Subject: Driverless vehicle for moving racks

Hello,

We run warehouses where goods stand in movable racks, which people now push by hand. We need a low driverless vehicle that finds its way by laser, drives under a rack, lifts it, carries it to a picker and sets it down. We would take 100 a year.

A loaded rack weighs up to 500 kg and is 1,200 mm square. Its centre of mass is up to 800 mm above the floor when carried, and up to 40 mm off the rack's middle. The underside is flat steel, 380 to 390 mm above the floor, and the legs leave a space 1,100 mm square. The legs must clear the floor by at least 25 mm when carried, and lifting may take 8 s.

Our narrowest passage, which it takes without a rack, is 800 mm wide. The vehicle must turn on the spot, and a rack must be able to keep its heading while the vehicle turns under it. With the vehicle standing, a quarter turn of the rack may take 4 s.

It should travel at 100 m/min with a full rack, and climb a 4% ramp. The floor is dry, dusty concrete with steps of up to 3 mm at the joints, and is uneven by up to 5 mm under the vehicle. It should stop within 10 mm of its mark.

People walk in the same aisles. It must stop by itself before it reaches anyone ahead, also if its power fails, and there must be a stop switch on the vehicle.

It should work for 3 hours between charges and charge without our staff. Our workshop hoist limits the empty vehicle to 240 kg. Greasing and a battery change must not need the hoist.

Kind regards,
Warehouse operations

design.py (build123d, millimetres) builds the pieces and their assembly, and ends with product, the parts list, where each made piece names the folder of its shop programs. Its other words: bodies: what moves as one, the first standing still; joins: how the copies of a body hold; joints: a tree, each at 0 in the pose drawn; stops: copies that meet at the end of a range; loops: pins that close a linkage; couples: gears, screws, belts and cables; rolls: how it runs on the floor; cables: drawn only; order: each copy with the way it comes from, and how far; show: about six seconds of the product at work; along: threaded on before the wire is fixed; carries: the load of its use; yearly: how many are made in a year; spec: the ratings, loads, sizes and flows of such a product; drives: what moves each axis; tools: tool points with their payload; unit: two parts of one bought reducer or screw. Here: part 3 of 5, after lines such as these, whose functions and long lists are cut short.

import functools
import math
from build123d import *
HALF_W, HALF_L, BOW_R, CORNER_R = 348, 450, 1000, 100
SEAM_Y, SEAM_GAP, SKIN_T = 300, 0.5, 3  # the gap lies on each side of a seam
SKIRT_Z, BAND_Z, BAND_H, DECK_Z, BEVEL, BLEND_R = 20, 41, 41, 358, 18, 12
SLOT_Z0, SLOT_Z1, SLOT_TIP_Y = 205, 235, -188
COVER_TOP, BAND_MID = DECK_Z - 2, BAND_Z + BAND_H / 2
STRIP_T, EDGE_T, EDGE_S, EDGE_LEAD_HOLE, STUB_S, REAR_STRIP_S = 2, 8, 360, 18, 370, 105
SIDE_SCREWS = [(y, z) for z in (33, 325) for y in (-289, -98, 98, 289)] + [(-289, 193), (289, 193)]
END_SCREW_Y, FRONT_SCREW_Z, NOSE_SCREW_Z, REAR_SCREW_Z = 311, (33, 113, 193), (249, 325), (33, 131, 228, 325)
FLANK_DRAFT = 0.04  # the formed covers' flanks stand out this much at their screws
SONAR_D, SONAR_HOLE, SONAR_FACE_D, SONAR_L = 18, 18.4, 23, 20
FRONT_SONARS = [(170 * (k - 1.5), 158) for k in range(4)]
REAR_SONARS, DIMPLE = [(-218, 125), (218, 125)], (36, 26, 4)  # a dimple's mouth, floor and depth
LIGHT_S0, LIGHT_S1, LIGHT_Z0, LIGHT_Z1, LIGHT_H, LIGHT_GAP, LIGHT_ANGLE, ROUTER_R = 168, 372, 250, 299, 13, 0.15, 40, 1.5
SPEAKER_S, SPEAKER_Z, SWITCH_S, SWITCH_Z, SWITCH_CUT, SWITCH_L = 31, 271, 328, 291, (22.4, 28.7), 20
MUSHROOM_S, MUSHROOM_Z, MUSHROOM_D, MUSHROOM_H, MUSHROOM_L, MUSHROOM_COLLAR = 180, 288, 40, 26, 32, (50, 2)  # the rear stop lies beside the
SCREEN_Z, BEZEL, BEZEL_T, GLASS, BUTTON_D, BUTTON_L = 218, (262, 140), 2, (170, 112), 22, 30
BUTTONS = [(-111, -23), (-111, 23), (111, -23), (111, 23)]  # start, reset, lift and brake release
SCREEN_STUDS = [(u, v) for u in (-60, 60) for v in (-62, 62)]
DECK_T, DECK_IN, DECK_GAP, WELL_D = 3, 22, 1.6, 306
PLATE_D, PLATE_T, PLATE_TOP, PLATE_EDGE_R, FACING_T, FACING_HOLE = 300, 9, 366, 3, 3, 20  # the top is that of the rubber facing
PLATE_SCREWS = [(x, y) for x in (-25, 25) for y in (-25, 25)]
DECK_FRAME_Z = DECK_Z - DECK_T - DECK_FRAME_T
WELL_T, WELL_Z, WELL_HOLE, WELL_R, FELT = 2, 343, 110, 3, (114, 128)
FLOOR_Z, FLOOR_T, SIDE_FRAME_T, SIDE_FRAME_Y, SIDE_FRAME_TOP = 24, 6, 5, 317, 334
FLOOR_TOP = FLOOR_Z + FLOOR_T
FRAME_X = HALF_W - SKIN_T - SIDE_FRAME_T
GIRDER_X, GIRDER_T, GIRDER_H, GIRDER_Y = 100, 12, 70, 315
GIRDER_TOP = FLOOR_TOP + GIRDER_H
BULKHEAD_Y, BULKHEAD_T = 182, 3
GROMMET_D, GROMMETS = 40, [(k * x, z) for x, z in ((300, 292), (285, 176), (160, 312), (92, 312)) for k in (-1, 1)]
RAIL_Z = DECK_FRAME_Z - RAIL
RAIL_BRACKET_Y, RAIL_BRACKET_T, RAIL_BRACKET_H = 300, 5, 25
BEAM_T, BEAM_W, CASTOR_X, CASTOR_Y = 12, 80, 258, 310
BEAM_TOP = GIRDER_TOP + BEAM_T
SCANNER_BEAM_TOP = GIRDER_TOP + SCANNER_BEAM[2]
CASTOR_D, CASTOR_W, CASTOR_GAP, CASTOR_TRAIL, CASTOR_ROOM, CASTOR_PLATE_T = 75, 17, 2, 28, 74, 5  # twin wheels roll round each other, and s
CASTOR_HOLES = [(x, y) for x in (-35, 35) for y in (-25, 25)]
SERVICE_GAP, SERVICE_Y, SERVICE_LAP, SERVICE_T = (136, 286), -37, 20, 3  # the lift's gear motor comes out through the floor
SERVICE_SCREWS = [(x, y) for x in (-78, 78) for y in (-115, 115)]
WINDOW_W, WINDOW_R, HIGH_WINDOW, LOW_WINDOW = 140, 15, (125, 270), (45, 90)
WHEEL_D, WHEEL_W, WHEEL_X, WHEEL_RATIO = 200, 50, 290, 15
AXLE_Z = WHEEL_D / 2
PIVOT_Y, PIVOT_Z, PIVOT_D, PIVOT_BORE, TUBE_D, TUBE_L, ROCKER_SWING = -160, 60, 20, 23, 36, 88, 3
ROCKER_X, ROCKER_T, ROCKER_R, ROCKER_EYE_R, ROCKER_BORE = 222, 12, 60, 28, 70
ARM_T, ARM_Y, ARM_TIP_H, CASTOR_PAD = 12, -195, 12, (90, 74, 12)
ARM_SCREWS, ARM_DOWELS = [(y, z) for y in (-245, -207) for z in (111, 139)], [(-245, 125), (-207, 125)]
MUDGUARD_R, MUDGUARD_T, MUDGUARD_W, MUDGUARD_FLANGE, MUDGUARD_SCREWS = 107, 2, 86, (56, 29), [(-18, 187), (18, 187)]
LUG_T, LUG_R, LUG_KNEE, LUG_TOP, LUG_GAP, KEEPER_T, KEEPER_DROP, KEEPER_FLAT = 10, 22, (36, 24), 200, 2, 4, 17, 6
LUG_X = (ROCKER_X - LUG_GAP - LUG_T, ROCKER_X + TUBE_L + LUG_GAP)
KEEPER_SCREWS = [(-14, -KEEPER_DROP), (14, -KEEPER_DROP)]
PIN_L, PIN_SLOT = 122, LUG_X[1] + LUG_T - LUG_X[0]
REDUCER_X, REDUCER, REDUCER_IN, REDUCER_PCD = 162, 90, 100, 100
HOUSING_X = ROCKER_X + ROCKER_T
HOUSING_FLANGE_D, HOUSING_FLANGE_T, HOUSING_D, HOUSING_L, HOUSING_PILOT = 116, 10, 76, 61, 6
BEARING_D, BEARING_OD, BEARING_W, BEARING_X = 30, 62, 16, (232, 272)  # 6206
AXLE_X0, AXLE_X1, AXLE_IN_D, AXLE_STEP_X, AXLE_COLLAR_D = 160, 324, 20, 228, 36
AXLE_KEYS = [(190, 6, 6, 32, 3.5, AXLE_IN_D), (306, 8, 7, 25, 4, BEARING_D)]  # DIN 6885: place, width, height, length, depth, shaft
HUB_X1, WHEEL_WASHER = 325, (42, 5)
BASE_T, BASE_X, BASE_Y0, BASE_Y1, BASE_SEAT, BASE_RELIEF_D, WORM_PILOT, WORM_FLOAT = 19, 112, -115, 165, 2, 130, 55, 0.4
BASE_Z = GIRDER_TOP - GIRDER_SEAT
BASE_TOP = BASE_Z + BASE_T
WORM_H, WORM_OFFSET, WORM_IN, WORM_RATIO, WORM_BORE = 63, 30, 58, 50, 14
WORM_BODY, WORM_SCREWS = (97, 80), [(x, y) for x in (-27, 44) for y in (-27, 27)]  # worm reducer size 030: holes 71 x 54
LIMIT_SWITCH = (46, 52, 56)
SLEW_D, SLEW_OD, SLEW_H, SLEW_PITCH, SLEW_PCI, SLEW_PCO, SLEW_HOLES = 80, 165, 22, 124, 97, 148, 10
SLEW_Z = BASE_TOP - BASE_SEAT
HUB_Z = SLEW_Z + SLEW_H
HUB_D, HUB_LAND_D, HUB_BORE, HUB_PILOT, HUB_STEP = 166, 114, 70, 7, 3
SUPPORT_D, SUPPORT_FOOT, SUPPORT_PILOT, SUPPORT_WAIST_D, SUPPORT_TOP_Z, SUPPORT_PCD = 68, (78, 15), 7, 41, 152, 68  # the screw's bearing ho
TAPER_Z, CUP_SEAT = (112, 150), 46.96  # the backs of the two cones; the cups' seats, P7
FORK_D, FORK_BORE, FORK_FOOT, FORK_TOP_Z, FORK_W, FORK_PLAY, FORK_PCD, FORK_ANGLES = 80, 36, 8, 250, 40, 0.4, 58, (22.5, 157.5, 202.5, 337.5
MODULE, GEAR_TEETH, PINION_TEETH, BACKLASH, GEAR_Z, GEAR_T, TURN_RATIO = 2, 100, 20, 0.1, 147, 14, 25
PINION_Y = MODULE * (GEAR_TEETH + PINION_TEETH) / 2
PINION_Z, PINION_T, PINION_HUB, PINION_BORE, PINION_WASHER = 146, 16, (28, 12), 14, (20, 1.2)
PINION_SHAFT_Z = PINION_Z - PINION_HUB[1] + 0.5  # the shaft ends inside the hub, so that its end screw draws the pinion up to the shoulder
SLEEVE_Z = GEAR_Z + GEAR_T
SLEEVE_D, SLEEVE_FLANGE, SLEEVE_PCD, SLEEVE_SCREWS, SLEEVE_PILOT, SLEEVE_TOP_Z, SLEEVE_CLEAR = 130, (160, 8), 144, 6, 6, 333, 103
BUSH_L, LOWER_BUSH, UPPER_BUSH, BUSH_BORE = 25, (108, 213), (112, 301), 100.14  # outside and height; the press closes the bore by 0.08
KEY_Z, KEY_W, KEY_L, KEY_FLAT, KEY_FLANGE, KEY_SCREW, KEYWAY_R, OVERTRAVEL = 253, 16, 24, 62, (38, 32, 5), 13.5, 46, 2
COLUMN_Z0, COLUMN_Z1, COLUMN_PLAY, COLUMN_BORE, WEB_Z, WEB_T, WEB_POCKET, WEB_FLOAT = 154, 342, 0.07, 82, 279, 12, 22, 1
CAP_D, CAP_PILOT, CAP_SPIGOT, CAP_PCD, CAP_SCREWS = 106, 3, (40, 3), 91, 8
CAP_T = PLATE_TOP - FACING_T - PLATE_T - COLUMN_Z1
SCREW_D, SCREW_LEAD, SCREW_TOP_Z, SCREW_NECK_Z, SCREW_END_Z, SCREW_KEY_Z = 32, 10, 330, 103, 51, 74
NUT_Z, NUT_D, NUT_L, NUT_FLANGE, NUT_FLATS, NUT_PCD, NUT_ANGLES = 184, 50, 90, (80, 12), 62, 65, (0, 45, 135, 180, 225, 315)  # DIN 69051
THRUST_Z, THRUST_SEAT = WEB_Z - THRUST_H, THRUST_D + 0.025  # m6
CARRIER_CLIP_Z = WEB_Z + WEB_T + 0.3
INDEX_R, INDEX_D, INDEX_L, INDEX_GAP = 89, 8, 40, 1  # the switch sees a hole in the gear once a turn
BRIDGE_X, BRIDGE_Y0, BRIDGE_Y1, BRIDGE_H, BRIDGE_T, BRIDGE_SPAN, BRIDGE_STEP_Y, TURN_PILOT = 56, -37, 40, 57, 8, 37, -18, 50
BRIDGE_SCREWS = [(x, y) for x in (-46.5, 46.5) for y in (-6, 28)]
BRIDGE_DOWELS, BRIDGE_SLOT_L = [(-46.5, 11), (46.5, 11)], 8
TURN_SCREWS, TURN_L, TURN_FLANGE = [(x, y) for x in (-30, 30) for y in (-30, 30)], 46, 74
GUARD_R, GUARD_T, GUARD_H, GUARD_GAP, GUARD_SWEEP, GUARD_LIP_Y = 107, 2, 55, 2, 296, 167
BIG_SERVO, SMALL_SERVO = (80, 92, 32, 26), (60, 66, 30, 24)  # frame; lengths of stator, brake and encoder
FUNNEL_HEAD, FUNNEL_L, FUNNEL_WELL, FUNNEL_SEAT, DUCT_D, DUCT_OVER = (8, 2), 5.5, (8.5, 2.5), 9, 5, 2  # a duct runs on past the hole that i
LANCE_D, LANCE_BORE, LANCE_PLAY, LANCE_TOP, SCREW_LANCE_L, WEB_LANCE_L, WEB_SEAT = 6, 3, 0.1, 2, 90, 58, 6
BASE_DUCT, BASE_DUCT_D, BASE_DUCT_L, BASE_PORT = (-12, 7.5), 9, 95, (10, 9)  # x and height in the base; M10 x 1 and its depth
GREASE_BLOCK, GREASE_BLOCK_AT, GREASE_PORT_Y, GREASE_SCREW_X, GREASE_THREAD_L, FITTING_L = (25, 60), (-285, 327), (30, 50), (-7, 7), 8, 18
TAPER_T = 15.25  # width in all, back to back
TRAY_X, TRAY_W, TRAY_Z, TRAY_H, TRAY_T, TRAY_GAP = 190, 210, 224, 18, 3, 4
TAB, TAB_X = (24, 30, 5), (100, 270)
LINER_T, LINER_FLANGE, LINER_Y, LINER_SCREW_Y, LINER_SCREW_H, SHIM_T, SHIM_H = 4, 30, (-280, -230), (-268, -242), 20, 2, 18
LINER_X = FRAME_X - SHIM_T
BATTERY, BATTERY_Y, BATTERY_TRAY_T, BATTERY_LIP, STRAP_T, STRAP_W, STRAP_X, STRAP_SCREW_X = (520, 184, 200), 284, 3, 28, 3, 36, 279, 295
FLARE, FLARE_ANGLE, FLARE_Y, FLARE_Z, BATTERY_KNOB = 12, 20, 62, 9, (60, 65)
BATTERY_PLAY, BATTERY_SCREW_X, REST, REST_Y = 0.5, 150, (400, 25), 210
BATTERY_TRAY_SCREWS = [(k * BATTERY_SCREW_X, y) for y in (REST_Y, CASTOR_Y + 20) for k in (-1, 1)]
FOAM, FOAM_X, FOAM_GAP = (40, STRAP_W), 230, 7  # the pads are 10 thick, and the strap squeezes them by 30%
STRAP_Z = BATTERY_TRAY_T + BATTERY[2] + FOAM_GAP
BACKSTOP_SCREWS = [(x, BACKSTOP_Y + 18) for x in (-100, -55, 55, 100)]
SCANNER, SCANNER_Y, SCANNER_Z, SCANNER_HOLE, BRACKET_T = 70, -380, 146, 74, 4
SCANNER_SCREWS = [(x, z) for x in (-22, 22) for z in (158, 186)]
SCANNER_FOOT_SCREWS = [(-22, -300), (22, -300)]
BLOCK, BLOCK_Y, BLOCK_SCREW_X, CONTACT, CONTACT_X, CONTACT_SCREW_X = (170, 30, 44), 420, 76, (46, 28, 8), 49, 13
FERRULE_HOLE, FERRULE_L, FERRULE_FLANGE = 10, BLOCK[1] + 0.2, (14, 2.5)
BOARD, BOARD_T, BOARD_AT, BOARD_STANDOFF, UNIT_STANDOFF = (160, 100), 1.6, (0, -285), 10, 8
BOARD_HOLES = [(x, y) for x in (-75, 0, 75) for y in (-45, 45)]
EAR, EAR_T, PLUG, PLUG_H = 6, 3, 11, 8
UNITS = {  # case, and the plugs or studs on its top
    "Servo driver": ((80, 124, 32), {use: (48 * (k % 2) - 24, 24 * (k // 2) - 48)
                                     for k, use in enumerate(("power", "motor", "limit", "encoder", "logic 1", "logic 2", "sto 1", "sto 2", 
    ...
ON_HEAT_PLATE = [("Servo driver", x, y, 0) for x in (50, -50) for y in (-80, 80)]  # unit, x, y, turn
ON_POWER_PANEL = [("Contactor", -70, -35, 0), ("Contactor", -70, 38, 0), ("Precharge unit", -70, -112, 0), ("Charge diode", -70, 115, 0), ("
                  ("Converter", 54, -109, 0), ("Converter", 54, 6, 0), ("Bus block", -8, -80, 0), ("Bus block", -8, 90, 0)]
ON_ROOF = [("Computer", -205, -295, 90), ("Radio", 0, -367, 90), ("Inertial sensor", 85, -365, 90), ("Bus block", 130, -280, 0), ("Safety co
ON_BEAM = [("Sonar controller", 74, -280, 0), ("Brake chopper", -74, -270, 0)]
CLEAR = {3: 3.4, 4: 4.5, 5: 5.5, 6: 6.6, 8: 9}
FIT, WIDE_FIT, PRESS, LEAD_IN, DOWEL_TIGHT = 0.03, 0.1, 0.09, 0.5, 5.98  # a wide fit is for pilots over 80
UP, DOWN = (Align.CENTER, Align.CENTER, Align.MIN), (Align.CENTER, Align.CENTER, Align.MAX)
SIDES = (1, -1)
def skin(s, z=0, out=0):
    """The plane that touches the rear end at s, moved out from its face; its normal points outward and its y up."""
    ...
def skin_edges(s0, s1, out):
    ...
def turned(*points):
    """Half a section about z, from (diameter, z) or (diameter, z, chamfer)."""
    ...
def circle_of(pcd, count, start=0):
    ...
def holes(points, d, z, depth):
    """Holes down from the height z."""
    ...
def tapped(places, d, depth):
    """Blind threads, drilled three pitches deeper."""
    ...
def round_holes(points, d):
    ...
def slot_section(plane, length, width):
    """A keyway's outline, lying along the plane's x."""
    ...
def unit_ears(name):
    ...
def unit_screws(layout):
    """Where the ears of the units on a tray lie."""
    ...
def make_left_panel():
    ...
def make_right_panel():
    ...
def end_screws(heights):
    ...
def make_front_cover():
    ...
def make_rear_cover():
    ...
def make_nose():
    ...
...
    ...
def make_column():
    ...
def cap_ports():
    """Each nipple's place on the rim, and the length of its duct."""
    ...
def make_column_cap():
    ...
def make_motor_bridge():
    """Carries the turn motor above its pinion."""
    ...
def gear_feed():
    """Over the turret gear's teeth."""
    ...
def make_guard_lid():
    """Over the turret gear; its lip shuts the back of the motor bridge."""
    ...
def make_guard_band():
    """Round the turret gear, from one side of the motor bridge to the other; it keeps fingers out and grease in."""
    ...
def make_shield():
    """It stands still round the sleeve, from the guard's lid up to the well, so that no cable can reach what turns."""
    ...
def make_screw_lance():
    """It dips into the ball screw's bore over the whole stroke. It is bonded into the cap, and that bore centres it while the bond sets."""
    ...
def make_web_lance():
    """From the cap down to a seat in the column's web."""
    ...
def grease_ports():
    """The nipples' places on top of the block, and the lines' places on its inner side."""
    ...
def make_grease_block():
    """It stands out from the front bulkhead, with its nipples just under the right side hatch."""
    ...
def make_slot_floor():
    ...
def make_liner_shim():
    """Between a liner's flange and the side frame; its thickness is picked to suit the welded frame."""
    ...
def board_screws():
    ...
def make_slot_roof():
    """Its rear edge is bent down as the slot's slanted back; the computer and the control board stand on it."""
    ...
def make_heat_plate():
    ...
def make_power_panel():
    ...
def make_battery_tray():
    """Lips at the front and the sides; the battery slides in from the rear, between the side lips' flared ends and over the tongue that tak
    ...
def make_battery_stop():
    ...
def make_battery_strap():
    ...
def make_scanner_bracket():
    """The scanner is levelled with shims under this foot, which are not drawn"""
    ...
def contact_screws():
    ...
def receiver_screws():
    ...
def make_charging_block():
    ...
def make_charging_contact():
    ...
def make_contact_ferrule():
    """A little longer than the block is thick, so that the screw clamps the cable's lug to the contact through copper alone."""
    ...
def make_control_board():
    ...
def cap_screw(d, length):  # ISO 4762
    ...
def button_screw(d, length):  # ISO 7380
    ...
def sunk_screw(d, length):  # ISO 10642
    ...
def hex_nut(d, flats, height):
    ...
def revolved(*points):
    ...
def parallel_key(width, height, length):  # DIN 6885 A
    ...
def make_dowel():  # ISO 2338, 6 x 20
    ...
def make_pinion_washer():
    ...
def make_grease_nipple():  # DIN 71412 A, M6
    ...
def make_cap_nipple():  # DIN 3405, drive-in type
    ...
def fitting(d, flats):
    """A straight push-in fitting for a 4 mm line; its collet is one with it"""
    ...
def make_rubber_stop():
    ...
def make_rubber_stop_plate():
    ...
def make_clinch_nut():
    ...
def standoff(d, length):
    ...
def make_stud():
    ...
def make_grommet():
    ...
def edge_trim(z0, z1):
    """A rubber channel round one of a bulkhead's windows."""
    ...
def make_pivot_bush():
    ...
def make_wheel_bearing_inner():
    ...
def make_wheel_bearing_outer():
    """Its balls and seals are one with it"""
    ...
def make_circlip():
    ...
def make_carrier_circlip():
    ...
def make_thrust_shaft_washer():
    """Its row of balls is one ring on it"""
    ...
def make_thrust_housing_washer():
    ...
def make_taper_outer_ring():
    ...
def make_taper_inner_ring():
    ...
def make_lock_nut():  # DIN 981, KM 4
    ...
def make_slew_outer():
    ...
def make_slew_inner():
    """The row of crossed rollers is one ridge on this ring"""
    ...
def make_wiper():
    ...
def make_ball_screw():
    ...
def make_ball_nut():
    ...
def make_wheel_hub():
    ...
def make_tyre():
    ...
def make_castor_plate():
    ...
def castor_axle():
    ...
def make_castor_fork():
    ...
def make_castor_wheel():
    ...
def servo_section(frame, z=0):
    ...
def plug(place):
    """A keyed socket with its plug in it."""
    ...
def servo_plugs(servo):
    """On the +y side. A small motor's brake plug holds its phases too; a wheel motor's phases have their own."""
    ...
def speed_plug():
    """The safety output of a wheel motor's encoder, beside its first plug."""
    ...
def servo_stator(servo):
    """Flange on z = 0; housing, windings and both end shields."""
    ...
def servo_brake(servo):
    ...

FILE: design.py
def servo_encoder(servo):
    frame, stator, brake, encoder = servo
    with BuildPart() as cover:
        extrude(servo_section(frame, stator + brake), encoder)
        chamfer(cover.edges().group_by(Axis.Z)[-1], 2)
        holes([(0, 0)], 0.6 * frame, stator + brake + encoder - 4, encoder - 4)
        plug(servo_plugs(servo)["encoder"])
        if servo == BIG_SERVO:
            plug(speed_plug())
    return cover.part


def servo_rotor(servo, reach):
    """Magnets, brake disc and code disc, on a shaft that reaches into the reducer."""
    frame, stator, brake, _ = servo
    d, back = 0.2 * frame, stator + brake
    return revolved((0, -reach), (d, -reach), (d, 13), (0.5 * frame, 13), (0.5 * frame, stator - 13), (d, stator - 13), (d, stator + 0.5), (0.7 * frame, stator + 0.5), (0.7 * frame, stator + 5.5),
                    (d, stator + 5.5), (d, back + 8), (0.5 * frame, back + 8), (0.5 * frame, back + 10), (0, back + 10))


def make_wheel_reducer():
    """Planetary stage along -x, bevel stage round the output; the outline is that of its class, not of one make"""
    face, frame = ROCKER_X - REDUCER_X, BIG_SERVO[0]
    inlet = Plane((-REDUCER / 2, 0, 0), (0, 1, 0), (-1, 0, 0))
    with BuildPart() as case:
        Box(REDUCER, REDUCER, REDUCER)
        chamfer(case.edges().filter_by(Axis.Z), 6)
        revolve(turned((0, REDUCER / 2), (112, REDUCER / 2, 1), (112, face), (ROCKER_BORE - FIT, face), (ROCKER_BORE - FIT, face + 4, LEAD_IN), (0, face + 4)), Axis.Z)
        with Locations(inlet):
            Cylinder(frame / 2 - 2, REDUCER_IN - REDUCER / 2, align=UP)
        extrude(inlet * servo_section(frame, REDUCER_IN - REDUCER / 2), -12)
        with Locations(inlet.offset(-REDUCER / 2)):
            Cylinder(0.1 * frame + 0.05, REDUCER_IN, align=UP, mode=Mode.SUBTRACT)
        Cylinder(35.1 / 2, 3 * REDUCER, mode=Mode.SUBTRACT)
        Cylinder(33, 30, mode=Mode.SUBTRACT)
        holes(reducer_screws(), 6, face, face - REDUCER / 2)
    return case.part


def make_wheel_reducer_output():
    face = ROCKER_X - REDUCER_X + 3
    with BuildPart() as shaft:
        revolve(turned((AXLE_IN_D, -REDUCER / 2), (35, -REDUCER / 2), (35, -14.9), (64, -14.9), (64, 14.9), (35, 14.9), (35, face), (AXLE_IN_D, face, LEAD_IN)), Axis.Z)
        Box(6, AXLE_IN_D / 2 + 2.8, 3 * REDUCER, align=(Align.CENTER, Align.MIN, Align.CENTER), mode=Mode.SUBTRACT)  # DIN 6885 keyway
    return shaft.part


def worm_inlet():
    """The lift motor's flange, under the lift base; its plugs look to -x."""
    return Plane((WORM_OFFSET, -WORM_IN, -WORM_H / 2), (0, 0, 1), (0, -1, 0))


def make_worm_reducer():
    with BuildPart() as case:
        with Locations((8.5, 0, 0)):
            Box(*WORM_BODY, WORM_H, align=DOWN)
        fillet(case.edges().filter_by(Axis.Z), 6)
        revolve(turned((36, 0), (WORM_PILOT - FIT, 0), (WORM_PILOT - FIT, 3, LEAD_IN), (36, 3)), Axis.Z)
        extrude(worm_inlet() * servo_section(SMALL_SERVO[0]), WORM_BODY[1] / 2 - WORM_IN)
        with Locations(worm_inlet()):
            Cylinder(0.1 * SMALL_SERVO[0] + 0.05, WORM_IN + 31, align=DOWN, mode=Mode.SUBTRACT)
        holes([(0, 0)], 25.1, 0, WORM_H)
        holes([(0, 0)], 49, 10 - WORM_H / 2, 20)
        holes(WORM_SCREWS, CLEAR[6], 0, WORM_H)
        holes(WORM_SCREWS, 11, 7 - WORM_H, 7)
    return case.part


LIMIT_PLUG = Location((-LIMIT_SWITCH[0] / 2, 0, LIMIT_SWITCH[2] - 14), (0, -90, 0))


def make_lift_switch():
    """A geared cam switch on the worm's free end. It counts the worm's turns, and opens half a millimetre past each end of the stroke."""
    with BuildPart() as switch:
        with BuildSketch():
            RectangleRounded(*LIMIT_SWITCH[:2], 6)
        extrude(amount=LIMIT_SWITCH[2])
        plug(LIMIT_PLUG)
    return switch.part


def make_worm_reducer_output():
    mid = -WORM_H / 2
    with BuildPart() as shaft:
        revolve(turned((WORM_BORE, -WORM_H), (25, -WORM_H), (25, mid - 9.9), (47, mid - 9.9), (47, mid + 9.9), (25, mid + 9.9), (25, 0), (WORM_BORE, 0, LEAD_IN)), Axis.Z)
        Box(WORM_BORE / 2 + 2.3, 5, 3 * WORM_H, align=(Align.MIN, Align.CENTER, Align.CENTER), mode=Mode.SUBTRACT)  # DIN 6885 keyway
    return shaft.part


def make_turn_reducer():
    """A short two-stage gearhead of the 60 class, not of one make"""
    frame = SMALL_SERVO[0]
    with BuildPart() as case:
        with BuildSketch():
            RectangleRounded(TURN_FLANGE, TURN_FLANGE, 6)
            round_holes(TURN_SCREWS, CLEAR[5])
        extrude(amount=8)
        revolve(turned((0, -4), (TURN_PILOT - FIT, -4, LEAD_IN), (TURN_PILOT - FIT, 0), (frame - 2, 0), (frame - 2, TURN_L), (0, TURN_L)), Axis.Z)
        extrude(servo_section(frame, TURN_L), -10)
        holes([(0, 0)], 0.2 * frame + 0.1, TURN_L, TURN_L)
        holes([(0, 0)], 20.1, 10, 14)
        holes([(0, 0)], 46, 28, 18)
    return case.part


def make_turn_reducer_output():
    top = BASE_TOP + BRIDGE_H
    shoulder, end = PINION_Z + PINION_T - top, PINION_SHAFT_Z - top
    with BuildPart() as shaft:
        revolve(turned((0, end), (PINION_BORE - 0.02, end, LEAD_IN), (PINION_BORE - 0.02, shoulder), (20, shoulder), (20, 10.1), (45, 10.1), (45, 27.9), (0, 27.9)), Axis.Z)
        extrude(slot_section(Plane((PINION_BORE / 2 - 3, 0, shoulder - (PINION_T + PINION_HUB[1]) / 2), (0, 0, 1), (1, 0, 0)), 20, 5), 5, mode=Mode.SUBTRACT)
        tapped([Location((0, 0, end), (180, 0, 0))], 5, 12.5)  # DIN 332 DS
    return shaft.part


# ---------------------------------------------------------------- bought: electrics

@functools.cache
def make_unit(name):
    """A cased unit on two ears, with its plugs on top; sizes and mounting are those of its class, not of one make"""
    (w, length, h), ports = UNITS[name]
    with BuildPart() as unit:
        with BuildSketch():
            RectangleRounded(min(w, 40), length + 4 * EAR, 4)
            round_holes(unit_ears(name), CLEAR[4])
        extrude(amount=EAR_T)
        with BuildSketch():
            RectangleRounded(w, length, 3)
        extrude(amount=h)
        if name in ("Computer", "Converter", "Servo driver", "Brake chopper"):  # cooling fins
            with Locations((-12 if name == "Computer" else 0, 0, h)):
                with GridLocations(6, 0, 13 if name == "Computer" else 4, 1):
                    Box(3.5, length, 8, align=DOWN, mode=Mode.SUBTRACT)
        if name == "Radio":
            with Locations((0, 18, h)):
                Cone(5, 3.5, 70, align=UP)
        for x, y in ports.values():
            plug(Pos(x, y, h))
    return unit.part


def battery_plugs():
    """On its rear face; plus and minus are the poles of one shrouded plug."""
    return {use: Location((x, BATTERY[1] / 2, 60), (-90, 0, 0)) for use, x in (("plus", 120), ("minus", 120 - PLUG - 3), ("data", 60))}


def make_battery():
    with BuildPart() as battery:
        Box(*BATTERY, align=UP)
        fillet(battery.edges(), 5)
        on_top, behind = [Pos(k * 170, 0, BATTERY[2]) for k in SIDES], [Location((k * 170, BATTERY[1] / 2, BATTERY[2] / 2), (-90, 0, 0)) for k in SIDES]
        with Locations(*on_top, *behind):  # sunk handles
            Box(36, 100, 22, align=DOWN, mode=Mode.SUBTRACT)
            Box(10, 100, 6, align=DOWN)
        with Locations((*BATTERY_KNOB, BATTERY[2])):  # its isolator's knob, which lies under the rear hatch
            Cylinder(18, 14, align=DOWN, mode=Mode.SUBTRACT)
            Box(7, 28, 14, align=DOWN)
        for place in battery_plugs().values():
            plug(place)
    return battery.part


def make_strap_pad():
    """Drawn as squeezed"""
    with BuildPart() as pad:
        Box(*FOAM, FOAM_GAP, align=DOWN)
    return pad.part


def scanner_plugs():
    return {use: Location((k * SCANNER / 2, 0, z), (0, 90 * k, 0)) for use, k, z in (("supply", 1, 16), ("field", 1, 36), ("lan", -1, 16), ("select", -1, 36))}

def make_scanner():
    body, top = SLOT_Z0 - SCANNER_Z - 7, SLOT_Z1 - SCANNER_Z - 4
    with BuildPart() as scanner:
        with BuildSketch():
            RectangleRounded(SCANNER, SCANNER, 5)
        extrude(amount=body)
        revolve(turned((0, body), (SCANNER, body), (SCANNER, body + 10), (SCANNER - 14, top, 1), (0, top)), Axis.Z)
        tapped([Location((x, SCANNER / 2, z - SCANNER_Z), (-90, 0, 0)) for x, z in SCANNER_SCREWS], 4, 8)
        for place in scanner_plugs().values():
            plug(place)
    return scanner.part


def at_back(depth):
    return Location((0, 0, -depth), (180, 0, 0))


def make_sonar():
    with BuildPart() as sonar:
        revolve(turned((0, -SONAR_L), (SONAR_D, -SONAR_L, 1), (SONAR_D, 0), (SONAR_FACE_D, 0), (SONAR_FACE_D, 1.5, 0.8), (15, 1.5), (15, 1), (0, 1)), Axis.Z)
        plug(at_back(SONAR_L))
    return sonar.part


def make_index_switch():
    return revolved((0, 0), (INDEX_D, 0, 0.5), (INDEX_D, INDEX_L, 0.5), (0, INDEX_L))


def make_light_tape(side):
    return light_layer(side, 3, -SKIN_T - 3, -SKIN_T)


EDGE_PLUG = Location(skin(0)) * at_back(-1)


def make_safety_edge():
    """A hollow rubber profile round a two-wire contact strip."""
    with BuildSketch(Plane(skin(-EDGE_S).origin, skin(-EDGE_S).z_dir, -skin(-EDGE_S).x_dir)) as section:
        Rectangle(EDGE_T, BAND_H, align=(Align.MIN, Align.CENTER))
        fillet(section.vertices().group_by(Axis.X)[-1], 3)
    with BuildPart() as edge:
        sweep(section.sketch, Wire(skin_edges(-EDGE_S, EDGE_S, 0)))
        plug(EDGE_PLUG)
    return edge.part


DISPLAY_PLUG = Location((-68, 46, BEZEL_T - 24), (180, 0, 0))
SPEAKER_PLUG = Location((-42, HALF_L - SKIN_T - 24, SPEAKER_Z), (0, -90, 0))


def make_display():
    with BuildPart() as display:
        with BuildSketch(Plane.XY.offset(BEZEL_T)):
            RectangleRounded(*GLASS, 2)
        extrude(amount=-24)
        with BuildSketch(Plane.XY.offset(-SKIN_T)):
            RectangleRounded(GLASS[0] + 14, GLASS[1] + 22, 3)
            round_holes(SCREEN_STUDS, CLEAR[3])
        extrude(amount=-2)
        plug(DISPLAY_PLUG)
    return display.part


def make_button():
    with BuildPart() as button:
        revolve(turned((0, -BUTTON_L), (BUTTON_D - 2, -BUTTON_L), (BUTTON_D - 2, -16), (BUTTON_D, -16), (BUTTON_D, 0), (25, 0), (25, 2, 0.8), (17.6, 2), (17.6, 0), (16.6, 0), (16.6, 3, 0.6), (0, 3)), Axis.Z)
        plug(at_back(BUTTON_L))
    return button.part


def make_switch_housing():
    with BuildPart() as housing:
        Box(25, 31, 2.2, align=UP)
        fillet(housing.edges().filter_by(Axis.Z), 1)
        with BuildSketch():
            RectangleRounded(21.7, 28.2, ROUTER_R)
        extrude(amount=-SWITCH_L)
        plug(at_back(SWITCH_L))
        with BuildSketch(Plane.YZ):  # snap wedges
            Polygon((14, -SKIN_T - 0.1), (14.9, -SKIN_T - 0.2), (14, -11), align=None)
            mirror(about=Plane.YZ)
        extrude(amount=4.5, both=True)
        with Locations((0, 0, -4)):
            Box(20.2, 26.2, 10, align=UP, mode=Mode.SUBTRACT)
    return housing.part


def make_switch_rocker():
    with BuildPart() as rocker:
        with BuildSketch(Plane.YZ):
            Polygon((-13, -4), (13, -4), (13, 2.4), (0, 2.4), (-13, 6), align=None)
        extrude(amount=10, both=True)
    return rocker.part


def make_stop_housing():
    """Yellow collar, neck and contacts of a mushroom stop."""
    collar, t = MUSHROOM_COLLAR
    with BuildPart() as housing:
        revolve(turned((0, -MUSHROOM_L), (BUTTON_D - 2, -MUSHROOM_L), (BUTTON_D - 2, -16), (BUTTON_D, -16), (BUTTON_D, 0), (collar, 0), (collar, t, 0.8), (28, t), (28, 8), (0, 8)), Axis.Z)
        plug(at_back(MUSHROOM_L))
    return housing.part


def make_stop_head():
    return revolved((0, 8), (28, 8), (MUSHROOM_D, 14), (MUSHROOM_D, MUSHROOM_H, 5), (0, MUSHROOM_H))


def speaker_feet():
    return [skin(k * SPEAKER_S, SPEAKER_Z, -SKIN_T - 0.02) for k in SIDES]


def make_speaker():
    back = HALF_L - SKIN_T - 6
    with BuildPart() as speaker:
        with Locations((0, back - 14, SPEAKER_Z)):
            Box(84, 28, 60)
        fillet(speaker.edges().filter_by(Axis.Y), 6)
        with Locations(Location((0, back - 28, SPEAKER_Z), (-90, 0, 0))):
            Cone(25, 8, 8, align=UP, mode=Mode.SUBTRACT)
        with Locations(*speaker_feet()):
            Cylinder(5, 8, align=DOWN)
        tapped(speaker_feet(), 4, 8)
        plug(SPEAKER_PLUG)
    return speaker.part


# ---------------------------------------------------------------- where the copies lie

def facing(origin, x_dir, z_dir):
    return Location(Plane(origin, x_dir, z_dir))


def spread(places, points, z=0):
    return [place * Pos(x, y, z) for place in places for x, y in points]


HERE, OVER, ROUND = Location(), Rot(180, 0, 0), Rot(0, 0, 180)
ENDS = [ROUND, HERE]  # front, rear
DRIVES = [facing((0, 0, AXLE_Z), (0, 1, 0), (k, 0, 0)) for k in SIDES]  # left, right
FLANKS = [facing((k * HALF_W, 0, 0), (0, k, 0), (k, 0, 0)) for k in SIDES]
SCREEN = FLANKS[0] * Pos(0, SCREEN_Z)
CASTORS = [Pos(x, y, GIRDER_TOP) for x, y in king_pins()]  # front left, front right, rear left, rear right
STOPS = [Pos(x, y, FLOOR_TOP) for x, y in stop_screws()]
WHEEL_MOTORS = [facing((k * REDUCER_X, -REDUCER_IN, AXLE_Z), (1, 0, 0), (0, -1, 0)) for k in SIDES]
WORM = Pos(0, 0, BASE_Z)
LIFT_MOTOR = WORM * Location(worm_inlet())
LIFT_SWITCH = WORM * facing((WORM_OFFSET, WORM_BODY[1] / 2, -WORM_H / 2), (1, 0, 0), (0, 1, 0))
BRIDGE = Pos(0, PINION_Y, BASE_TOP)
GUARD = Pos(0, 0, BASE_TOP + BRIDGE_H)
CAP, GREASING = Pos(0, 0, COLUMN_Z1), Pos(GREASE_BLOCK_AT[0], -BULKHEAD_Y, GREASE_BLOCK_AT[1])
TURN_REDUCER = BRIDGE * Pos(0, 0, BRIDGE_H)
TURN_MOTOR = TURN_REDUCER * Pos(0, 0, TURN_L) * Rot(0, 0, 90)
PINION = Pos(0, PINION_Y, PINION_Z) * Rot(0, 0, 180 / PINION_TEETH)
TURN_OUTPUT = TURN_REDUCER * Rot(0, 0, 180 / PINION_TEETH)
KEYS = [Location(key_plane(k, KEY_FLAT)) for k in SIDES]
HEAT_PLATE, POWER_PANEL, ROOF = Pos(-TRAY_X, 0, TRAY_Z), Pos(TRAY_X, 0, TRAY_Z), Pos(0, 0, SLOT_Z1)
FLOOR_HATCH, BATTERY_TRAY = Pos(0, SERVICE_Y, FLOOR_Z) * OVER, Pos(0, BATTERY_Y, BEAM_TOP)
CHARGING_BLOCK = Pos(0, BLOCK_Y, FLOOR_TOP)
FERRULES = [CHARGING_BLOCK * facing((x, BLOCK[1] / 2 - FERRULE_L, BLOCK[2] / 2), (1, 0, 0), (0, -1, 0)) for x in contact_screws()]
CONTROL_BOARD = ROOF * Pos(*BOARD_AT, BOARD_STANDOFF)
SONARS = [ROUND * Location(skin(s, z)) for s, z in FRONT_SONARS] + [Location(skin(s, z, -DIMPLE[2])) for s, z in REAR_SONARS]
POWER_SWITCH = [Location(skin(SWITCH_S, SWITCH_Z))]
MUSHROOMS = [Location(skin(-MUSHROOM_S, MUSHROOM_Z)), ROUND * Location(skin(0, MUSHROOM_Z))]  # rear, front
TRAYS = [(HEAT_PLATE * Pos(0, 0, TRAY_T), ON_HEAT_PLATE), (POWER_PANEL * Pos(0, 0, TRAY_T), ON_POWER_PANEL), (ROOF * Pos(0, 0, UNIT_STANDOFF), ON_ROOF),
         (Pos(0, 0, SCANNER_BEAM_TOP), ON_BEAM), (CHARGING_BLOCK * Pos(0, 0, BLOCK[2]), [("Dock receiver", 0, 0, 90)])]


def on_drives(x, points=((0, 0),), turn=HERE):
    return [place * turn for place in spread(DRIVES, points, x)]


def upright(x, t, y=0, z=0):
    """A plate that is drawn in (y, z) and stands from x to x + t, on the left and then on the right."""
    return [facing((k * (x + t / 2) - t / 2, y, z), (0, 1, 0), (1, 0, 0)) for k in SIDES]


def on_rockers(x, points):
    """Pointing outward from the places (y, z)."""
    return [facing((k * x, y, z), (0, 1, 0), (k, 0, 0)) for k in SIDES for y, z in points]


def on_bulkheads(points, y):
    """Pointing away from the middle bay, on the front bulkhead and then the rear one."""
    return [facing((x, j * y, z), (1, 0, 0), (0, j, 0)) for j in (-1, 1) for x, z in points]


def on_liner(top):
    return [facing((k * (LINER_X - LINER_T), y, z), (0, 1, 0), (-k, 0, 0)) for k in SIDES for y, z in liner_screws(top)]


def on_skin(end, points, out=0):
    return [end * Location(skin(s, z, out)) for s, z in points]


def strips(ends):
    return [end * Pos(0, 0, BAND_MID) * turn for end in ends for turn in (HERE, Rot(0, 180, 0))]


AT = {
    # frame
    "Floor plate": [Pos(0, 0, FLOOR_Z)],
    "Girder": [end * Pos(GIRDER_X, 0, GIRDER_TOP) for end in ENDS],
    "Castor beam": [Pos(0, 0, GIRDER_TOP)], "Scanner beam": [Pos(0, 0, GIRDER_TOP)],
    "Bulkhead": on_bulkheads([(0, 0)], BULKHEAD_Y)[:1] + [facing((0, BULKHEAD_Y, 0), (-1, 0, 0), (0, 1, 0))],
    "Side frame": upright(FRAME_X, SIDE_FRAME_T),
    "Top rail": [end * Pos(0, 0, DECK_FRAME_Z) for end in ENDS],
    "Rail bracket": [facing((0, j * RAIL_BRACKET_Y + k * RAIL_BRACKET_T / 2, RAIL_Z), (k, 0, 0), (0, -k, 0)) for k in SIDES for j in SIDES],
    "Tray tab": spread([HERE], tray_screws(-1) + tray_screws(1), TRAY_Z - TAB[2]),
    "Pivot lug": [place for x in LUG_X for place in upright(x, LUG_T, PIVOT_Y, PIVOT_Z)],
    "Grommet": on_bulkheads(GROMMETS, BULKHEAD_Y)[:len(GROMMETS) + 4],
    "Front edge trim": on_bulkheads([(0, sum(HIGH_WINDOW) / 2)], BULKHEAD_Y)[:1], "Rear edge trim": on_bulkheads([(0, sum(LOW_WINDOW) / 2)], BULKHEAD_Y)[1:],
    "Battery rest": [Pos(0, REST_Y, GIRDER_TOP)], "Floor hatch": [FLOOR_HATCH], "Floor hatch screw": spread([FLOOR_HATCH], SERVICE_SCREWS, SERVICE_T - 0.02),
    "Castor plate": CASTORS, "Castor fork": CASTORS, "Castor wheel": [c * castor_axle() * Pos(0, 0, k * (CASTOR_W + CASTOR_GAP) / 2) for c in CASTORS for k in SIDES],
    "Castor screw": [place * OVER for place in spread(CASTORS, CASTOR_HOLES, -CASTOR_PLATE_T)],
    # wheel drives
    "Rocker plate": upright(ROCKER_X, ROCKER_T), "Pivot tube": on_rockers(ROCKER_X, [(PIVOT_Y, PIVOT_Z)]),
    "Castor arm": upright(HOUSING_X, ARM_T), "Castor pad": CASTORS[:2],
    "Arm screw": on_rockers(HOUSING_X + ARM_T, ARM_SCREWS), "Arm dowel": on_rockers(HOUSING_X - 10, ARM_DOWELS),
    "Mudguard": [end * Pos(HOUSING_X, 0, AXLE_Z) for end in (HERE, ROUND)], "Mudguard screw": on_rockers(HOUSING_X + MUDGUARD_T, MUDGUARD_SCREWS),
    "Pivot bush": [tube * Pos(0, 0, z) * turn for tube in on_rockers(ROCKER_X, [(PIVOT_Y, PIVOT_Z)]) for z, turn in ((0, OVER), (TUBE_L, HERE))],
    "Pivot pin": [facing((k * LUG_X[0], PIVOT_Y, PIVOT_Z), (0, 0, k), (k, 0, 0)) for k in SIDES],
    "Bearing housing": on_drives(HOUSING_X), "Housing screw": on_drives(HOUSING_X + HOUSING_FLANGE_T, reducer_screws()),
    "Wheel bearing inner": [d * Pos(0, 0, x) for d in DRIVES for x in BEARING_X],
    "Bearing spacer": on_drives(BEARING_X[0] + BEARING_W), "Circlip": on_drives(BEARING_X[1] + BEARING_W), "Axle": DRIVES, "Wheel hub": DRIVES, "Tyre": on_drives(WHEEL_X),
    **{name: [d * facing((0, shaft / 2 - depth, x), (0, 0, 1), (0, 1, 0)) for d in DRIVES] for name, (x, _, _, _, depth, shaft) in zip(("Reducer key", "Wheel key"), AXLE_KEYS)},
    "Wheel washer": on_drives(HUB_X1), "Wheel screw": on_drives(HUB_X1 + WHEEL_WASHER[1]),
    "Wheel reducer": on_drives(REDUCER_X), "Wheel reducer output": on_drives(REDUCER_X),
    **{f"Wheel motor {part}": WHEEL_MOTORS for part in ("stator", "brake", "encoder", "rotor")},
    "Rubber stop": STOPS, "Rubber stop plate": STOPS, "Stop screw": [stop * Pos(0, 0, -FLOOR_T) * OVER for stop in STOPS],
    # lift and turret
    "Lift base": [WORM], "Base screw": spread([HERE], base_screws(), BASE_TOP),
    "Dowel": spread([HERE], base_dowels(), BASE_Z - 10) + spread([BRIDGE], BRIDGE_DOWELS, -10),
    "Slewing ring outer": [Pos(0, 0, SLEW_Z)], "Slewing ring inner": [Pos(0, 0, SLEW_Z)],
    "Slewing ring screw": spread([HERE], circle_of(SLEW_PCO, SLEW_HOLES), HUB_Z - 5.4),
    "Turret hub": [HERE], "Hub screw": spread([HERE], circle_of(SLEW_PCI, SLEW_HOLES), GEAR_Z + HUB_STEP - 5.5),
    "Taper cup": [Pos(0, 0, TAPER_Z[0] + TAPER_T) * OVER, Pos(0, 0, TAPER_Z[1] - TAPER_T)],
    "Screw housing": [HERE], "Screw housing screw": [place * OVER for place in spread([WORM], support_screws(), 5)],
    "Nut guide": [Pos(0, 0, SUPPORT_TOP_Z)], "Nut guide screw": spread([HERE], fork_screws(), SUPPORT_TOP_Z + FORK_FOOT),
    "Lock nut": [Pos(0, 0, TAPER_Z[0]) * OVER], "Ball screw": [HERE], "Ball nut": [Pos(0, 0, NUT_Z)],
    "Ball nut screw": [place * OVER for place in spread([HERE], nut_screws(), NUT_Z - NUT_FLANGE[1])],
    "Nut carrier": [HERE], "Carrier circlip": [Pos(0, 0, CARRIER_CLIP_Z + 0.05)], "Thrust shaft washer": [Pos(0, 0, THRUST_Z)], "Thrust housing washer": [Pos(0, 0, THRUST_Z)],
    "Cap nipple": [CAP * Location(port.offset(-FUNNEL_WELL[1])) for port, _ in cap_ports()],
    "Screw lance": spread([CAP], lance_spots()[:1], LANCE_TOP), "Web lance": spread([CAP], lance_spots()[1:], LANCE_TOP),
    "Grease block": [GREASING], "Grease block screw": on_bulkheads(grease_block_screws(), BULKHEAD_Y + BULKHEAD_T)[:2], "Grease nipple": [GREASING * port for port in grease_ports()[0]],
    "Line fitting": [GREASING * port for port in grease_ports()[1]] + spread([GUARD], gear_feed(), GUARD_T), "Base fitting": [WORM * Location(base_port())],
    "Nipple nut": [place * OVER for place in spread([GUARD], gear_feed())],
    "Screw key": [facing((WORM_BORE / 2 - 3, 0, SCREW_KEY_Z), (0, 0, 1), (1, 0, 0))],
    "Worm reducer": [WORM], "Worm reducer output": [WORM], **{f"Lift motor {part}": [LIFT_MOTOR] for part in ("stator", "brake", "encoder", "rotor")},
    "Worm screw": [place * OVER for place in spread([WORM], WORM_SCREWS, 7 - WORM_H)],
    "Turret gear": [Pos(0, 0, GEAR_Z)], "Sleeve": [HERE], "Sleeve screw": spread([HERE], circle_of(SLEEVE_PCD, SLEEVE_SCREWS, 30), SLEEVE_Z + SLEEVE_FLANGE[1]),
    "Lower bush": [Pos(0, 0, LOWER_BUSH[1])], "Upper bush": [Pos(0, 0, UPPER_BUSH[1])], "Wiper": [Pos(0, 0, UPPER_BUSH[1] + BUSH_L)],
    "Guide key": KEYS, "Key screw": spread(KEYS, [(0, k * KEY_SCREW) for k in SIDES], KEY_FLANGE[2]),
    "Column": [HERE], "Column cap": [CAP], "Cap screw": spread([HERE], circle_of(CAP_PCD, CAP_SCREWS, 22.5), COLUMN_Z1 + CAP_T - 5),
    "Lift plate": [Pos(0, 0, PLATE_TOP - FACING_T - PLATE_T)], "Plate facing": [Pos(0, 0, PLATE_TOP - FACING_T)],
    "Plate screw": spread([HERE], PLATE_SCREWS, PLATE_TOP - FACING_T - 0.04),
    "Motor bridge": [BRIDGE], "Bridge screw": spread([BRIDGE], BRIDGE_SCREWS, BRIDGE_H + GUARD_T),
    "Guard lid": [GUARD], "Guard band": [GUARD * Rot(0, 0, -90 - GUARD_SWEEP / 2)], "Shield": [GUARD * Pos(0, 0, GUARD_T)],
    "Turn reducer": [TURN_REDUCER], "Turn reducer output": [TURN_OUTPUT], **{f"Turn motor {part}": [TURN_MOTOR] for part in ("stator", "brake", "encoder", "rotor")},
    "Turn reducer screw": spread([TURN_REDUCER], TURN_SCREWS, 8), "Pinion": [PINION],
    "Pinion key": [PINION * facing((PINION_BORE / 2 - 3, 0, (PINION_T - PINION_HUB[1]) / 2), (0, 0, 1), (1, 0, 0))],
    "Pinion washer": [PINION * Pos(0, 0, -PINION_HUB[1]) * OVER], "Pinion screw": [PINION * Pos(0, 0, -PINION_HUB[1] - PINION_WASHER[1]) * OVER],
    "Lift switch": [LIFT_SWITCH], "Index switch": [Pos(0, -INDEX_R, SLEEVE_Z + INDEX_GAP)],
    "Index switch nut": [GUARD * Pos(0, -INDEX_R, z) for z in (GUARD_T, -4)],
    # supply and controls
    "Battery tray": [BATTERY_TRAY], "Battery tray screw": spread([HERE], BATTERY_TRAY_SCREWS, BEAM_TOP + BATTERY_TRAY_T - 0.02),
    "Battery": [Pos(0, BATTERY_Y, BEAM_TOP + BATTERY_TRAY_T)], "Battery strap": [Pos(0, CASTOR_Y, BEAM_TOP)],
    "Battery stop": [BATTERY_TRAY * Pos(0, 0, BATTERY_TRAY_T)], "Battery stop screw": spread([BATTERY_TRAY], BACKSTOP_SCREWS, 2 * BATTERY_TRAY_T),
    "Strap pad": [Pos(k * FOAM_X, CASTOR_Y, BEAM_TOP + STRAP_Z) for k in SIDES], "Strap screw": [Pos(k * STRAP_SCREW_X, CASTOR_Y, BEAM_TOP + STRAP_T) for k in SIDES],
    "Charging block": [CHARGING_BLOCK], "Block screw": spread([HERE], block_screws(), FLOOR_TOP + BLOCK[2]),
    "Charging contact": [CHARGING_BLOCK * facing((k * CONTACT_X, BLOCK[1] / 2, BLOCK[2] / 2), (1, 0, 0), (0, 1, 0)) for k in SIDES],
    "Contact ferrule": FERRULES, "Contact screw": [place * Pos(0, 0, FERRULE_FLANGE[1]) for place in FERRULES],
    "Scanner bracket": [HERE], "Scanner": [Pos(0, SCANNER_Y, SCANNER_Z)], "Scanner foot screw": spread([HERE], SCANNER_FOOT_SCREWS, SCANNER_BEAM_TOP + BRACKET_T),
    "Scanner screw": [facing((x, SCANNER_Y + SCANNER / 2 + BRACKET_T, z), (1, 0, 0), (0, 1, 0)) for x, z in SCANNER_SCREWS],
    "Heat plate": [HEAT_PLATE], "Power panel": [POWER_PANEL], "Tray screw": spread([HERE], tray_screws(-1) + tray_screws(1), TRAY_Z + TRAY_T),
    "Clinch nut": [place * OVER for tray, points in ((HEAT_PLATE, unit_screws(ON_HEAT_PLATE)), (POWER_PANEL, unit_screws(ON_POWER_PANEL)), (BATTERY_TRAY, BACKSTOP_SCREWS))
                   for place in spread([tray], points)],
    **{name: [tray * Pos(x, y) * Rot(0, 0, turn) for tray, layout in TRAYS for unit, x, y, turn in layout if unit == name] for name in UNITS},
    "Unit screw": [place for tray, layout in TRAYS[:-1] for place in spread([tray], unit_screws(layout), EAR_T)],
    "Receiver screw": spread([CHARGING_BLOCK], receiver_screws(), BLOCK[2] + EAR_T),
    "Slot floor": [Pos(0, 0, SLOT_Z0)], "Slot roof": [ROOF], "Liner screw": on_liner(False) + on_liner(True),
    "Liner shim": [place for top in (False, True) for place in upright(LINER_X, SHIM_T, 0, liner_screws(top)[0][1])],
    "Standoff": spread([ROOF], board_screws()), "Unit standoff": spread([ROOF], unit_screws(ON_ROOF)),
    "Control board": [CONTROL_BOARD], "Board screw": spread([CONTROL_BOARD], BOARD_HOLES, BOARD_T),
    # covers
    "Left panel": [HERE], "Right panel": [HERE], "Front cover": [ROUND], "Nose": [ROUND], "Rear cover": [HERE],
    "Cover screw": [flank * Pos(k * y, z) for k, flank in zip(SIDES, FLANKS) for y, z in SIDE_SCREWS] + on_skin(ROUND, end_screws(FRONT_SCREW_Z))
                   + on_skin(ROUND, end_screws(NOSE_SCREW_Z), FLANK_DRAFT) + on_skin(HERE, end_screws(REAR_SCREW_Z), FLANK_DRAFT),
    "Side strip": [flank * Pos(0, BAND_MID) for flank in FLANKS], "Corner strip": strips([ROUND]), "Rear strip": strips([HERE]), "Safety edge": [ROUND * Pos(0, 0, BAND_MID)],
    **{f"{side} {part}": [ROUND] for side in ("Left", "Right") for part in ("lens", "light tape")},
    "Sonar": SONARS, "Sonar nut": [place * Pos(0, 0, -SKIN_T - 3.1) for place in SONARS],
    "Bezel": [SCREEN], "Display": [SCREEN], "Display stud": [place * OVER for place in spread([SCREEN], SCREEN_STUDS)],
    "Display nut": [place * OVER for place in spread([SCREEN], SCREEN_STUDS, -SKIN_T - 2)],
    "Button": spread([SCREEN], BUTTONS, BEZEL_T), "Button nut": spread([SCREEN], BUTTONS, -SKIN_T - 3) + [place * Pos(0, 0, -SKIN_T - 3.1) * Rot(0, 0, 30) for place in MUSHROOMS],
    "Emergency switch housing": MUSHROOMS, "Emergency switch head": MUSHROOMS, "Power switch housing": POWER_SWITCH, "Power switch rocker": POWER_SWITCH,
    "Speaker": [HERE], "Speaker screw": on_skin(HERE, [(k * SPEAKER_S, SPEAKER_Z) for k in SIDES]),
    # deck
    "Deck frame": [Pos(0, 0, DECK_FRAME_Z)], "Well": [Pos(0, 0, WELL_Z)], "Felt ring": [HERE],
    "Deck frame screw": spread([HERE], deck_frame_screws(), DECK_Z - DECK_T - 0.02),
    "Deck": [Pos(0, 0, DECK_Z - DECK_T)], "End hatch": [end * Pos(0, 0, DECK_Z - DECK_T) for end in ENDS], "Side hatch": [end * Pos(0, 0, DECK_Z - DECK_T) for end in ENDS],
    "Deck screw": spread([HERE], deck_screws(), DECK_Z - 0.02),
}
AT["Keeper"] = [pin * Pos(0, 0, PIN_SLOT) for pin in AT["Pivot pin"]]
AT["Keeper screw"] = spread(AT["Keeper"], KEEPER_SCREWS, KEEPER_T)
AT["Wheel bearing outer"], AT["Taper cone"] = AT["Wheel bearing inner"], AT["Taper cup"]


def lay(name, piece):
    return [place * piece for place in AT[name]]


if __name__ == "__main__":
    assembly = Compound(children=[
        *lay("Floor plate", make_floor_plate()),  # Floor plate
        *lay("Girder", make_girder()),  # Girder
        *lay("Castor beam", make_castor_beam()),  # Castor beam
        *lay("Scanner beam", make_scanner_beam()),  # Scanner beam
        *lay("Bulkhead", make_bulkhead()),  # Bulkhead
        *lay("Side frame", make_side_frame()),  # Side frame
        *lay("Top rail", make_top_rail()),  # Top rail
        *lay("Rail bracket", make_rail_bracket()),  # Rail bracket
        *lay("Tray tab", make_tray_tab()),  # Tray tab
        *lay("Pivot lug", make_pivot_lug()),  # Pivot lug
        *lay("Battery rest", make_battery_rest()),  # Battery rest
        *lay("Floor hatch", make_floor_hatch()),  # Floor hatch
        *lay("Floor hatch screw", sunk_screw(4, 8)),  # Floor hatch screw
        *lay("Grommet", make_grommet()),  # Grommet
        *lay("Front edge trim", edge_trim(*HIGH_WINDOW)),  # Front edge trim
        *lay("Rear edge trim", edge_trim(*LOW_WINDOW)),  # Rear edge trim
        *lay("Castor plate", make_castor_plate()),  # Castor plate
        *lay("Castor fork", make_castor_fork()),  # Castor fork
        *lay("Castor wheel", make_castor_wheel()),  # Castor wheel
        *lay("Castor screw", cap_screw(8, 16)),  # Castor screw
        *lay("Rocker plate", make_rocker_plate()),  # Rocker plate
        *lay("Pivot tube", make_pivot_tube()),  # Pivot tube
        *lay("Castor arm", make_castor_arm()),  # Castor arm
        *lay("Castor pad", make_castor_pad()),  # Castor pad
        *lay("Arm screw", cap_screw(8, 25)),  # Arm screw
        *lay("Arm dowel", make_dowel()),  # Arm dowel
        *lay("Mudguard", make_mudguard()),  # Mudguard
        *lay("Mudguard screw", cap_screw(5, 12)),  # Mudguard screw
        *lay("Pivot bush", make_pivot_bush()),  # Pivot bush
        *lay("Pivot pin", make_pivot_pin()),  # Pivot pin
        *lay("Keeper", make_keeper()),  # Keeper
        *lay("Keeper screw", cap_screw(5, 12)),  # Keeper screw
        *lay("Bearing housing", make_bearing_housing()),  # Bearing housing
        *lay("Housing screw", cap_screw(6, 35)),  # Housing screw
        *lay("Wheel bearing inner", make_wheel_bearing_inner()),  # Wheel bearing inner
        *lay("Wheel bearing outer", make_wheel_bearing_outer()),  # Wheel bearing outer
        *lay("Bearing spacer", make_bearing_spacer()),  # Bearing spacer
        *lay("Circlip", make_circlip()),  # Circlip
        *lay("Axle", make_axle()),  # Axle
        *lay("Reducer key", parallel_key(*AXLE_KEYS[0][1:4])),  # Reducer key
        *lay("Wheel key", parallel_key(*AXLE_KEYS[1][1:4])),  # Wheel key
        *lay("Wheel hub", make_wheel_hub()),  # Wheel hub
        *lay("Tyre", make_tyre()),  # Tyre
        *lay("Wheel washer", make_wheel_washer()),  # Wheel washer
        *lay("Wheel screw", cap_screw(8, 20)),  # Wheel screw
        *lay("Wheel reducer", make_wheel_reducer()),  # Wheel reducer
        *lay("Wheel reducer output", make_wheel_reducer_output()),  # Wheel reducer output
        *lay("Wheel motor stator", servo_stator(BIG_SERVO)),  # Wheel motor stator
        *lay("Wheel motor brake", servo_brake(BIG_SERVO)),  # Wheel motor brake
        *lay("Wheel motor encoder", servo_encoder(BIG_SERVO)),  # Wheel motor encoder
        *lay("Wheel motor rotor", servo_rotor(BIG_SERVO, REDUCER_IN - 32.2)),  # Wheel motor rotor
        *lay("Rubber stop", make_rubber_stop()),  # Rubber stop
        *lay("Rubber stop plate", make_rubber_stop_plate()),  # Rubber stop plate
        *lay("Stop screw", sunk_screw(8, 12)),  # Stop screw
        *lay("Lift base", make_lift_base()),  # Lift base
        *lay("Base screw", cap_screw(6, 30)),  # Base screw
        *lay("Dowel", make_dowel()),  # Dowel
        *lay("Slewing ring outer", make_slew_outer()),  # Slewing ring outer
        *lay("Slewing ring inner", make_slew_inner()),  # Slewing ring inner
        *lay("Slewing ring screw", cap_screw(5, 25)),  # Slewing ring screw

        *lay("Turret hub", make_turret_hub()),  # Turret hub
        *lay("Hub screw", cap_screw(5, 20)),  # Hub screw
        *lay("Screw housing", make_screw_housing()),  # Screw housing
        *lay("Screw housing screw", cap_screw(4, 20)),  # Screw housing screw
        *lay("Nut guide", make_nut_guide()),  # Nut guide
        *lay("Nut guide screw", cap_screw(5, 16)),  # Nut guide screw
        *lay("Taper cup", make_taper_outer_ring()),  # Taper cup
        *lay("Taper cone", make_taper_inner_ring()),  # Taper cone
        *lay("Lock nut", make_lock_nut()),  # Lock nut
        *lay("Ball screw", make_ball_screw()),  # Ball screw
        *lay("Ball nut", make_ball_nut()),  # Ball nut
        *lay("Ball nut screw", cap_screw(8, 25)),  # Ball nut screw
        *lay("Nut carrier", make_nut_carrier()),  # Nut carrier
        *lay("Carrier circlip", make_carrier_circlip()),  # Carrier circlip
        *lay("Thrust shaft washer", make_thrust_shaft_washer()),  # Thrust shaft washer
        *lay("Thrust housing washer", make_thrust_housing_washer()),  # Thrust housing washer
        *lay("Cap nipple", make_cap_nipple()),  # Cap nipple
        *lay("Screw lance", make_screw_lance()),  # Screw lance
        *lay("Web lance", make_web_lance()),  # Web lance
        *lay("Grease block", make_grease_block()),  # Grease block
        *lay("Grease block screw", cap_screw(4, 12)),  # Grease block screw
        *lay("Grease nipple", make_grease_nipple()),  # Grease nipple
        *lay("Line fitting", fitting(6, 10)),  # Line fitting
        *lay("Base fitting", fitting(BASE_PORT[0], 12)),  # Base fitting
        *lay("Nipple nut", hex_nut(6, 10, 3.2)),  # Nipple nut
        *lay("Screw key", parallel_key(5, 5, 25)),  # Screw key
        *lay("Worm reducer", make_worm_reducer()),  # Worm reducer
        *lay("Worm reducer output", make_worm_reducer_output()),  # Worm reducer output
        *lay("Lift motor stator", servo_stator(SMALL_SERVO)),  # Lift motor stator
        *lay("Lift motor brake", servo_brake(SMALL_SERVO)),  # Lift motor brake
        *lay("Lift motor encoder", servo_encoder(SMALL_SERVO)),  # Lift motor encoder
        *lay("Lift motor rotor", servo_rotor(SMALL_SERVO, WORM_IN + 30)),  # Lift motor rotor
        *lay("Worm screw", cap_screw(6, 65)),  # Worm screw
        *lay("Turret gear", make_turret_gear()),  # Turret gear
        *lay("Sleeve", make_sleeve()),  # Sleeve
        *lay("Sleeve screw", cap_screw(6, 30)),  # Sleeve screw
        *lay("Lower bush", make_lower_bush()),  # Lower bush
        *lay("Upper bush", make_upper_bush()),  # Upper bush
        *lay("Wiper", make_wiper()),  # Wiper
        *lay("Guide key", make_guide_key()),  # Guide key
        *lay("Key screw", cap_screw(5, 12)),  # Key screw
        *lay("Column", make_column()),  # Column
        *lay("Column cap", make_column_cap()),  # Column cap
        *lay("Cap screw", cap_screw(4, 16)),  # Cap screw
        *lay("Lift plate", make_lift_plate()),  # Lift plate
        *lay("Plate facing", make_plate_facing()),  # Plate facing
        *lay("Plate screw", sunk_screw(8, 20)),  # Plate screw
        *lay("Motor bridge", make_motor_bridge()),  # Motor bridge
        *lay("Guard lid", make_guard_lid()),  # Guard lid
        *lay("Guard band", make_guard_band()),  # Guard band
        *lay("Shield", make_shield()),  # Shield
        *lay("Bridge screw", cap_screw(6, 70)),  # Bridge screw
        *lay("Turn reducer", make_turn_reducer()),  # Turn reducer
        *lay("Turn reducer output", make_turn_reducer_output()),  # Turn reducer output
        *lay("Turn motor stator", servo_stator(SMALL_SERVO)),  # Turn motor stator
        *lay("Turn motor brake", servo_brake(SMALL_SERVO)),  # Turn motor brake
        *lay("Turn motor encoder", servo_encoder(SMALL_SERVO)),  # Turn motor encoder
        *lay("Turn motor rotor", servo_rotor(SMALL_SERVO, TURN_L - 28.1)),  # Turn motor rotor
        *lay("Turn reducer screw", cap_screw(5, 16)),  # Turn reducer screw
        *lay("Pinion", make_pinion()),  # Pinion
        *lay("Pinion key", parallel_key(5, 5, 20)),  # Pinion key
        *lay("Pinion washer", make_pinion_washer()),  # Pinion washer
        *lay("Pinion screw", cap_screw(5, 12)),  # Pinion screw
        *lay("Lift switch", make_lift_switch()),  # Lift switch
        *lay("Index switch", make_index_switch()),  # Index switch
        *lay("Index switch nut", hex_nut(INDEX_D, 12, 4)),  # Index switch nut
        *lay("Battery tray", make_battery_tray()),  # Battery tray
        *lay("Battery tray screw", sunk_screw(4, 10)),  # Battery tray screw
        *lay("Battery", make_battery()),  # Battery
        *lay("Battery stop", make_battery_stop()),  # Battery stop
        *lay("Battery stop screw", cap_screw(4, 10)),  # Battery stop screw
        *lay("Battery strap", make_battery_strap()),  # Battery strap
        *lay("Strap pad", make_strap_pad()),  # Strap pad
        *lay("Strap screw", cap_screw(6, 12)),  # Strap screw
        *lay("Charging block", make_charging_block()),  # Charging block
        *lay("Block screw", cap_screw(5, 50)),  # Block screw
        *lay("Charging contact", make_charging_contact()),  # Charging contact
        *lay("Contact ferrule", make_contact_ferrule()),  # Contact ferrule
        *lay("Contact screw", cap_screw(5, 40)),  # Contact screw
        *lay("Scanner bracket", make_scanner_bracket()),  # Scanner bracket
        *lay("Scanner", make_scanner()),  # Scanner
        *lay("Scanner foot screw", cap_screw(6, 10)),  # Scanner foot screw
        *lay("Scanner screw", button_screw(4, 10)),  # Scanner screw
        *lay("Heat plate", make_heat_plate()),  # Heat plate
        *lay("Power panel", make_power_panel()),  # Power panel
        *lay("Tray screw", button_screw(4, 8)),  # Tray screw
        *lay("Clinch nut", make_clinch_nut()),  # Clinch nut
        *lay("Servo driver", make_unit("Servo driver")),  # Servo driver
        *lay("Contactor", make_unit("Contactor")),  # Contactor
        *lay("Precharge unit", make_unit("Precharge unit")),  # Precharge unit
        *lay("Brake chopper", make_unit("Brake chopper")),  # Brake chopper
        *lay("Charge diode", make_unit("Charge diode")),  # Charge diode
        *lay("Fuse holder", make_unit("Fuse holder")),  # Fuse holder
        *lay("Converter", make_unit("Converter")),  # Converter
        *lay("Bus block", make_unit("Bus block")),  # Bus block
        *lay("Safety controller", make_unit("Safety controller")),  # Safety controller
        *lay("Computer", make_unit("Computer")),  # Computer
        *lay("Radio", make_unit("Radio")),  # Radio
        *lay("Sonar controller", make_unit("Sonar controller")),  # Sonar controller
        *lay("Inertial sensor", make_unit("Inertial sensor")),  # Inertial sensor
        *lay("Dock receiver", make_unit("Dock receiver")),  # Dock receiver
        *lay("Unit screw", cap_screw(4, 10)),  # Unit screw
        *lay("Receiver screw", cap_screw(4, 12)),  # Receiver screw
        *lay("Slot floor", make_slot_floor()),  # Slot floor
        *lay("Slot roof", make_slot_roof()),  # Slot roof
        *lay("Liner screw", button_screw(4, 10)),  # Liner screw
        *lay("Liner shim", make_liner_shim()),  # Liner shim
        *lay("Standoff", standoff(3, BOARD_STANDOFF)),  # Standoff
        *lay("Unit standoff", standoff(4, UNIT_STANDOFF)),  # Unit standoff
        *lay("Control board", make_control_board()),  # Control board
        *lay("Board screw", cap_screw(3, 6)),  # Board screw
        *lay("Left panel", make_left_panel()),  # Left panel
        *lay("Right panel", make_right_panel()),  # Right panel
        *lay("Front cover", make_front_cover()),  # Front cover
        *lay("Nose", make_nose()),  # Nose
        *lay("Rear cover", make_rear_cover()),  # Rear cover
        *lay("Cover screw", button_screw(4, 8)),  # Cover screw
        *lay("Side strip", make_side_strip()),  # Side strip
        *lay("Corner strip", make_corner_strip()),  # Corner strip
        *lay("Rear strip", make_rear_strip()),  # Rear strip
        *lay("Safety edge", make_safety_edge()),  # Safety edge
        *lay("Left lens", make_left_lens()),  # Left lens
        *lay("Right lens", make_right_lens()),  # Right lens
        *lay("Left light tape", make_light_tape(-1)),  # Left light tape
        *lay("Right light tape", make_light_tape(1)),  # Right light tape
        *lay("Sonar", make_sonar()),  # Sonar
        *lay("Sonar nut", hex_nut(SONAR_D, 24, 3)),  # Sonar nut
        *lay("Bezel", make_bezel()),  # Bezel
        *lay("Display", make_display()),  # Display
        *lay("Display stud", make_stud()),  # Display stud
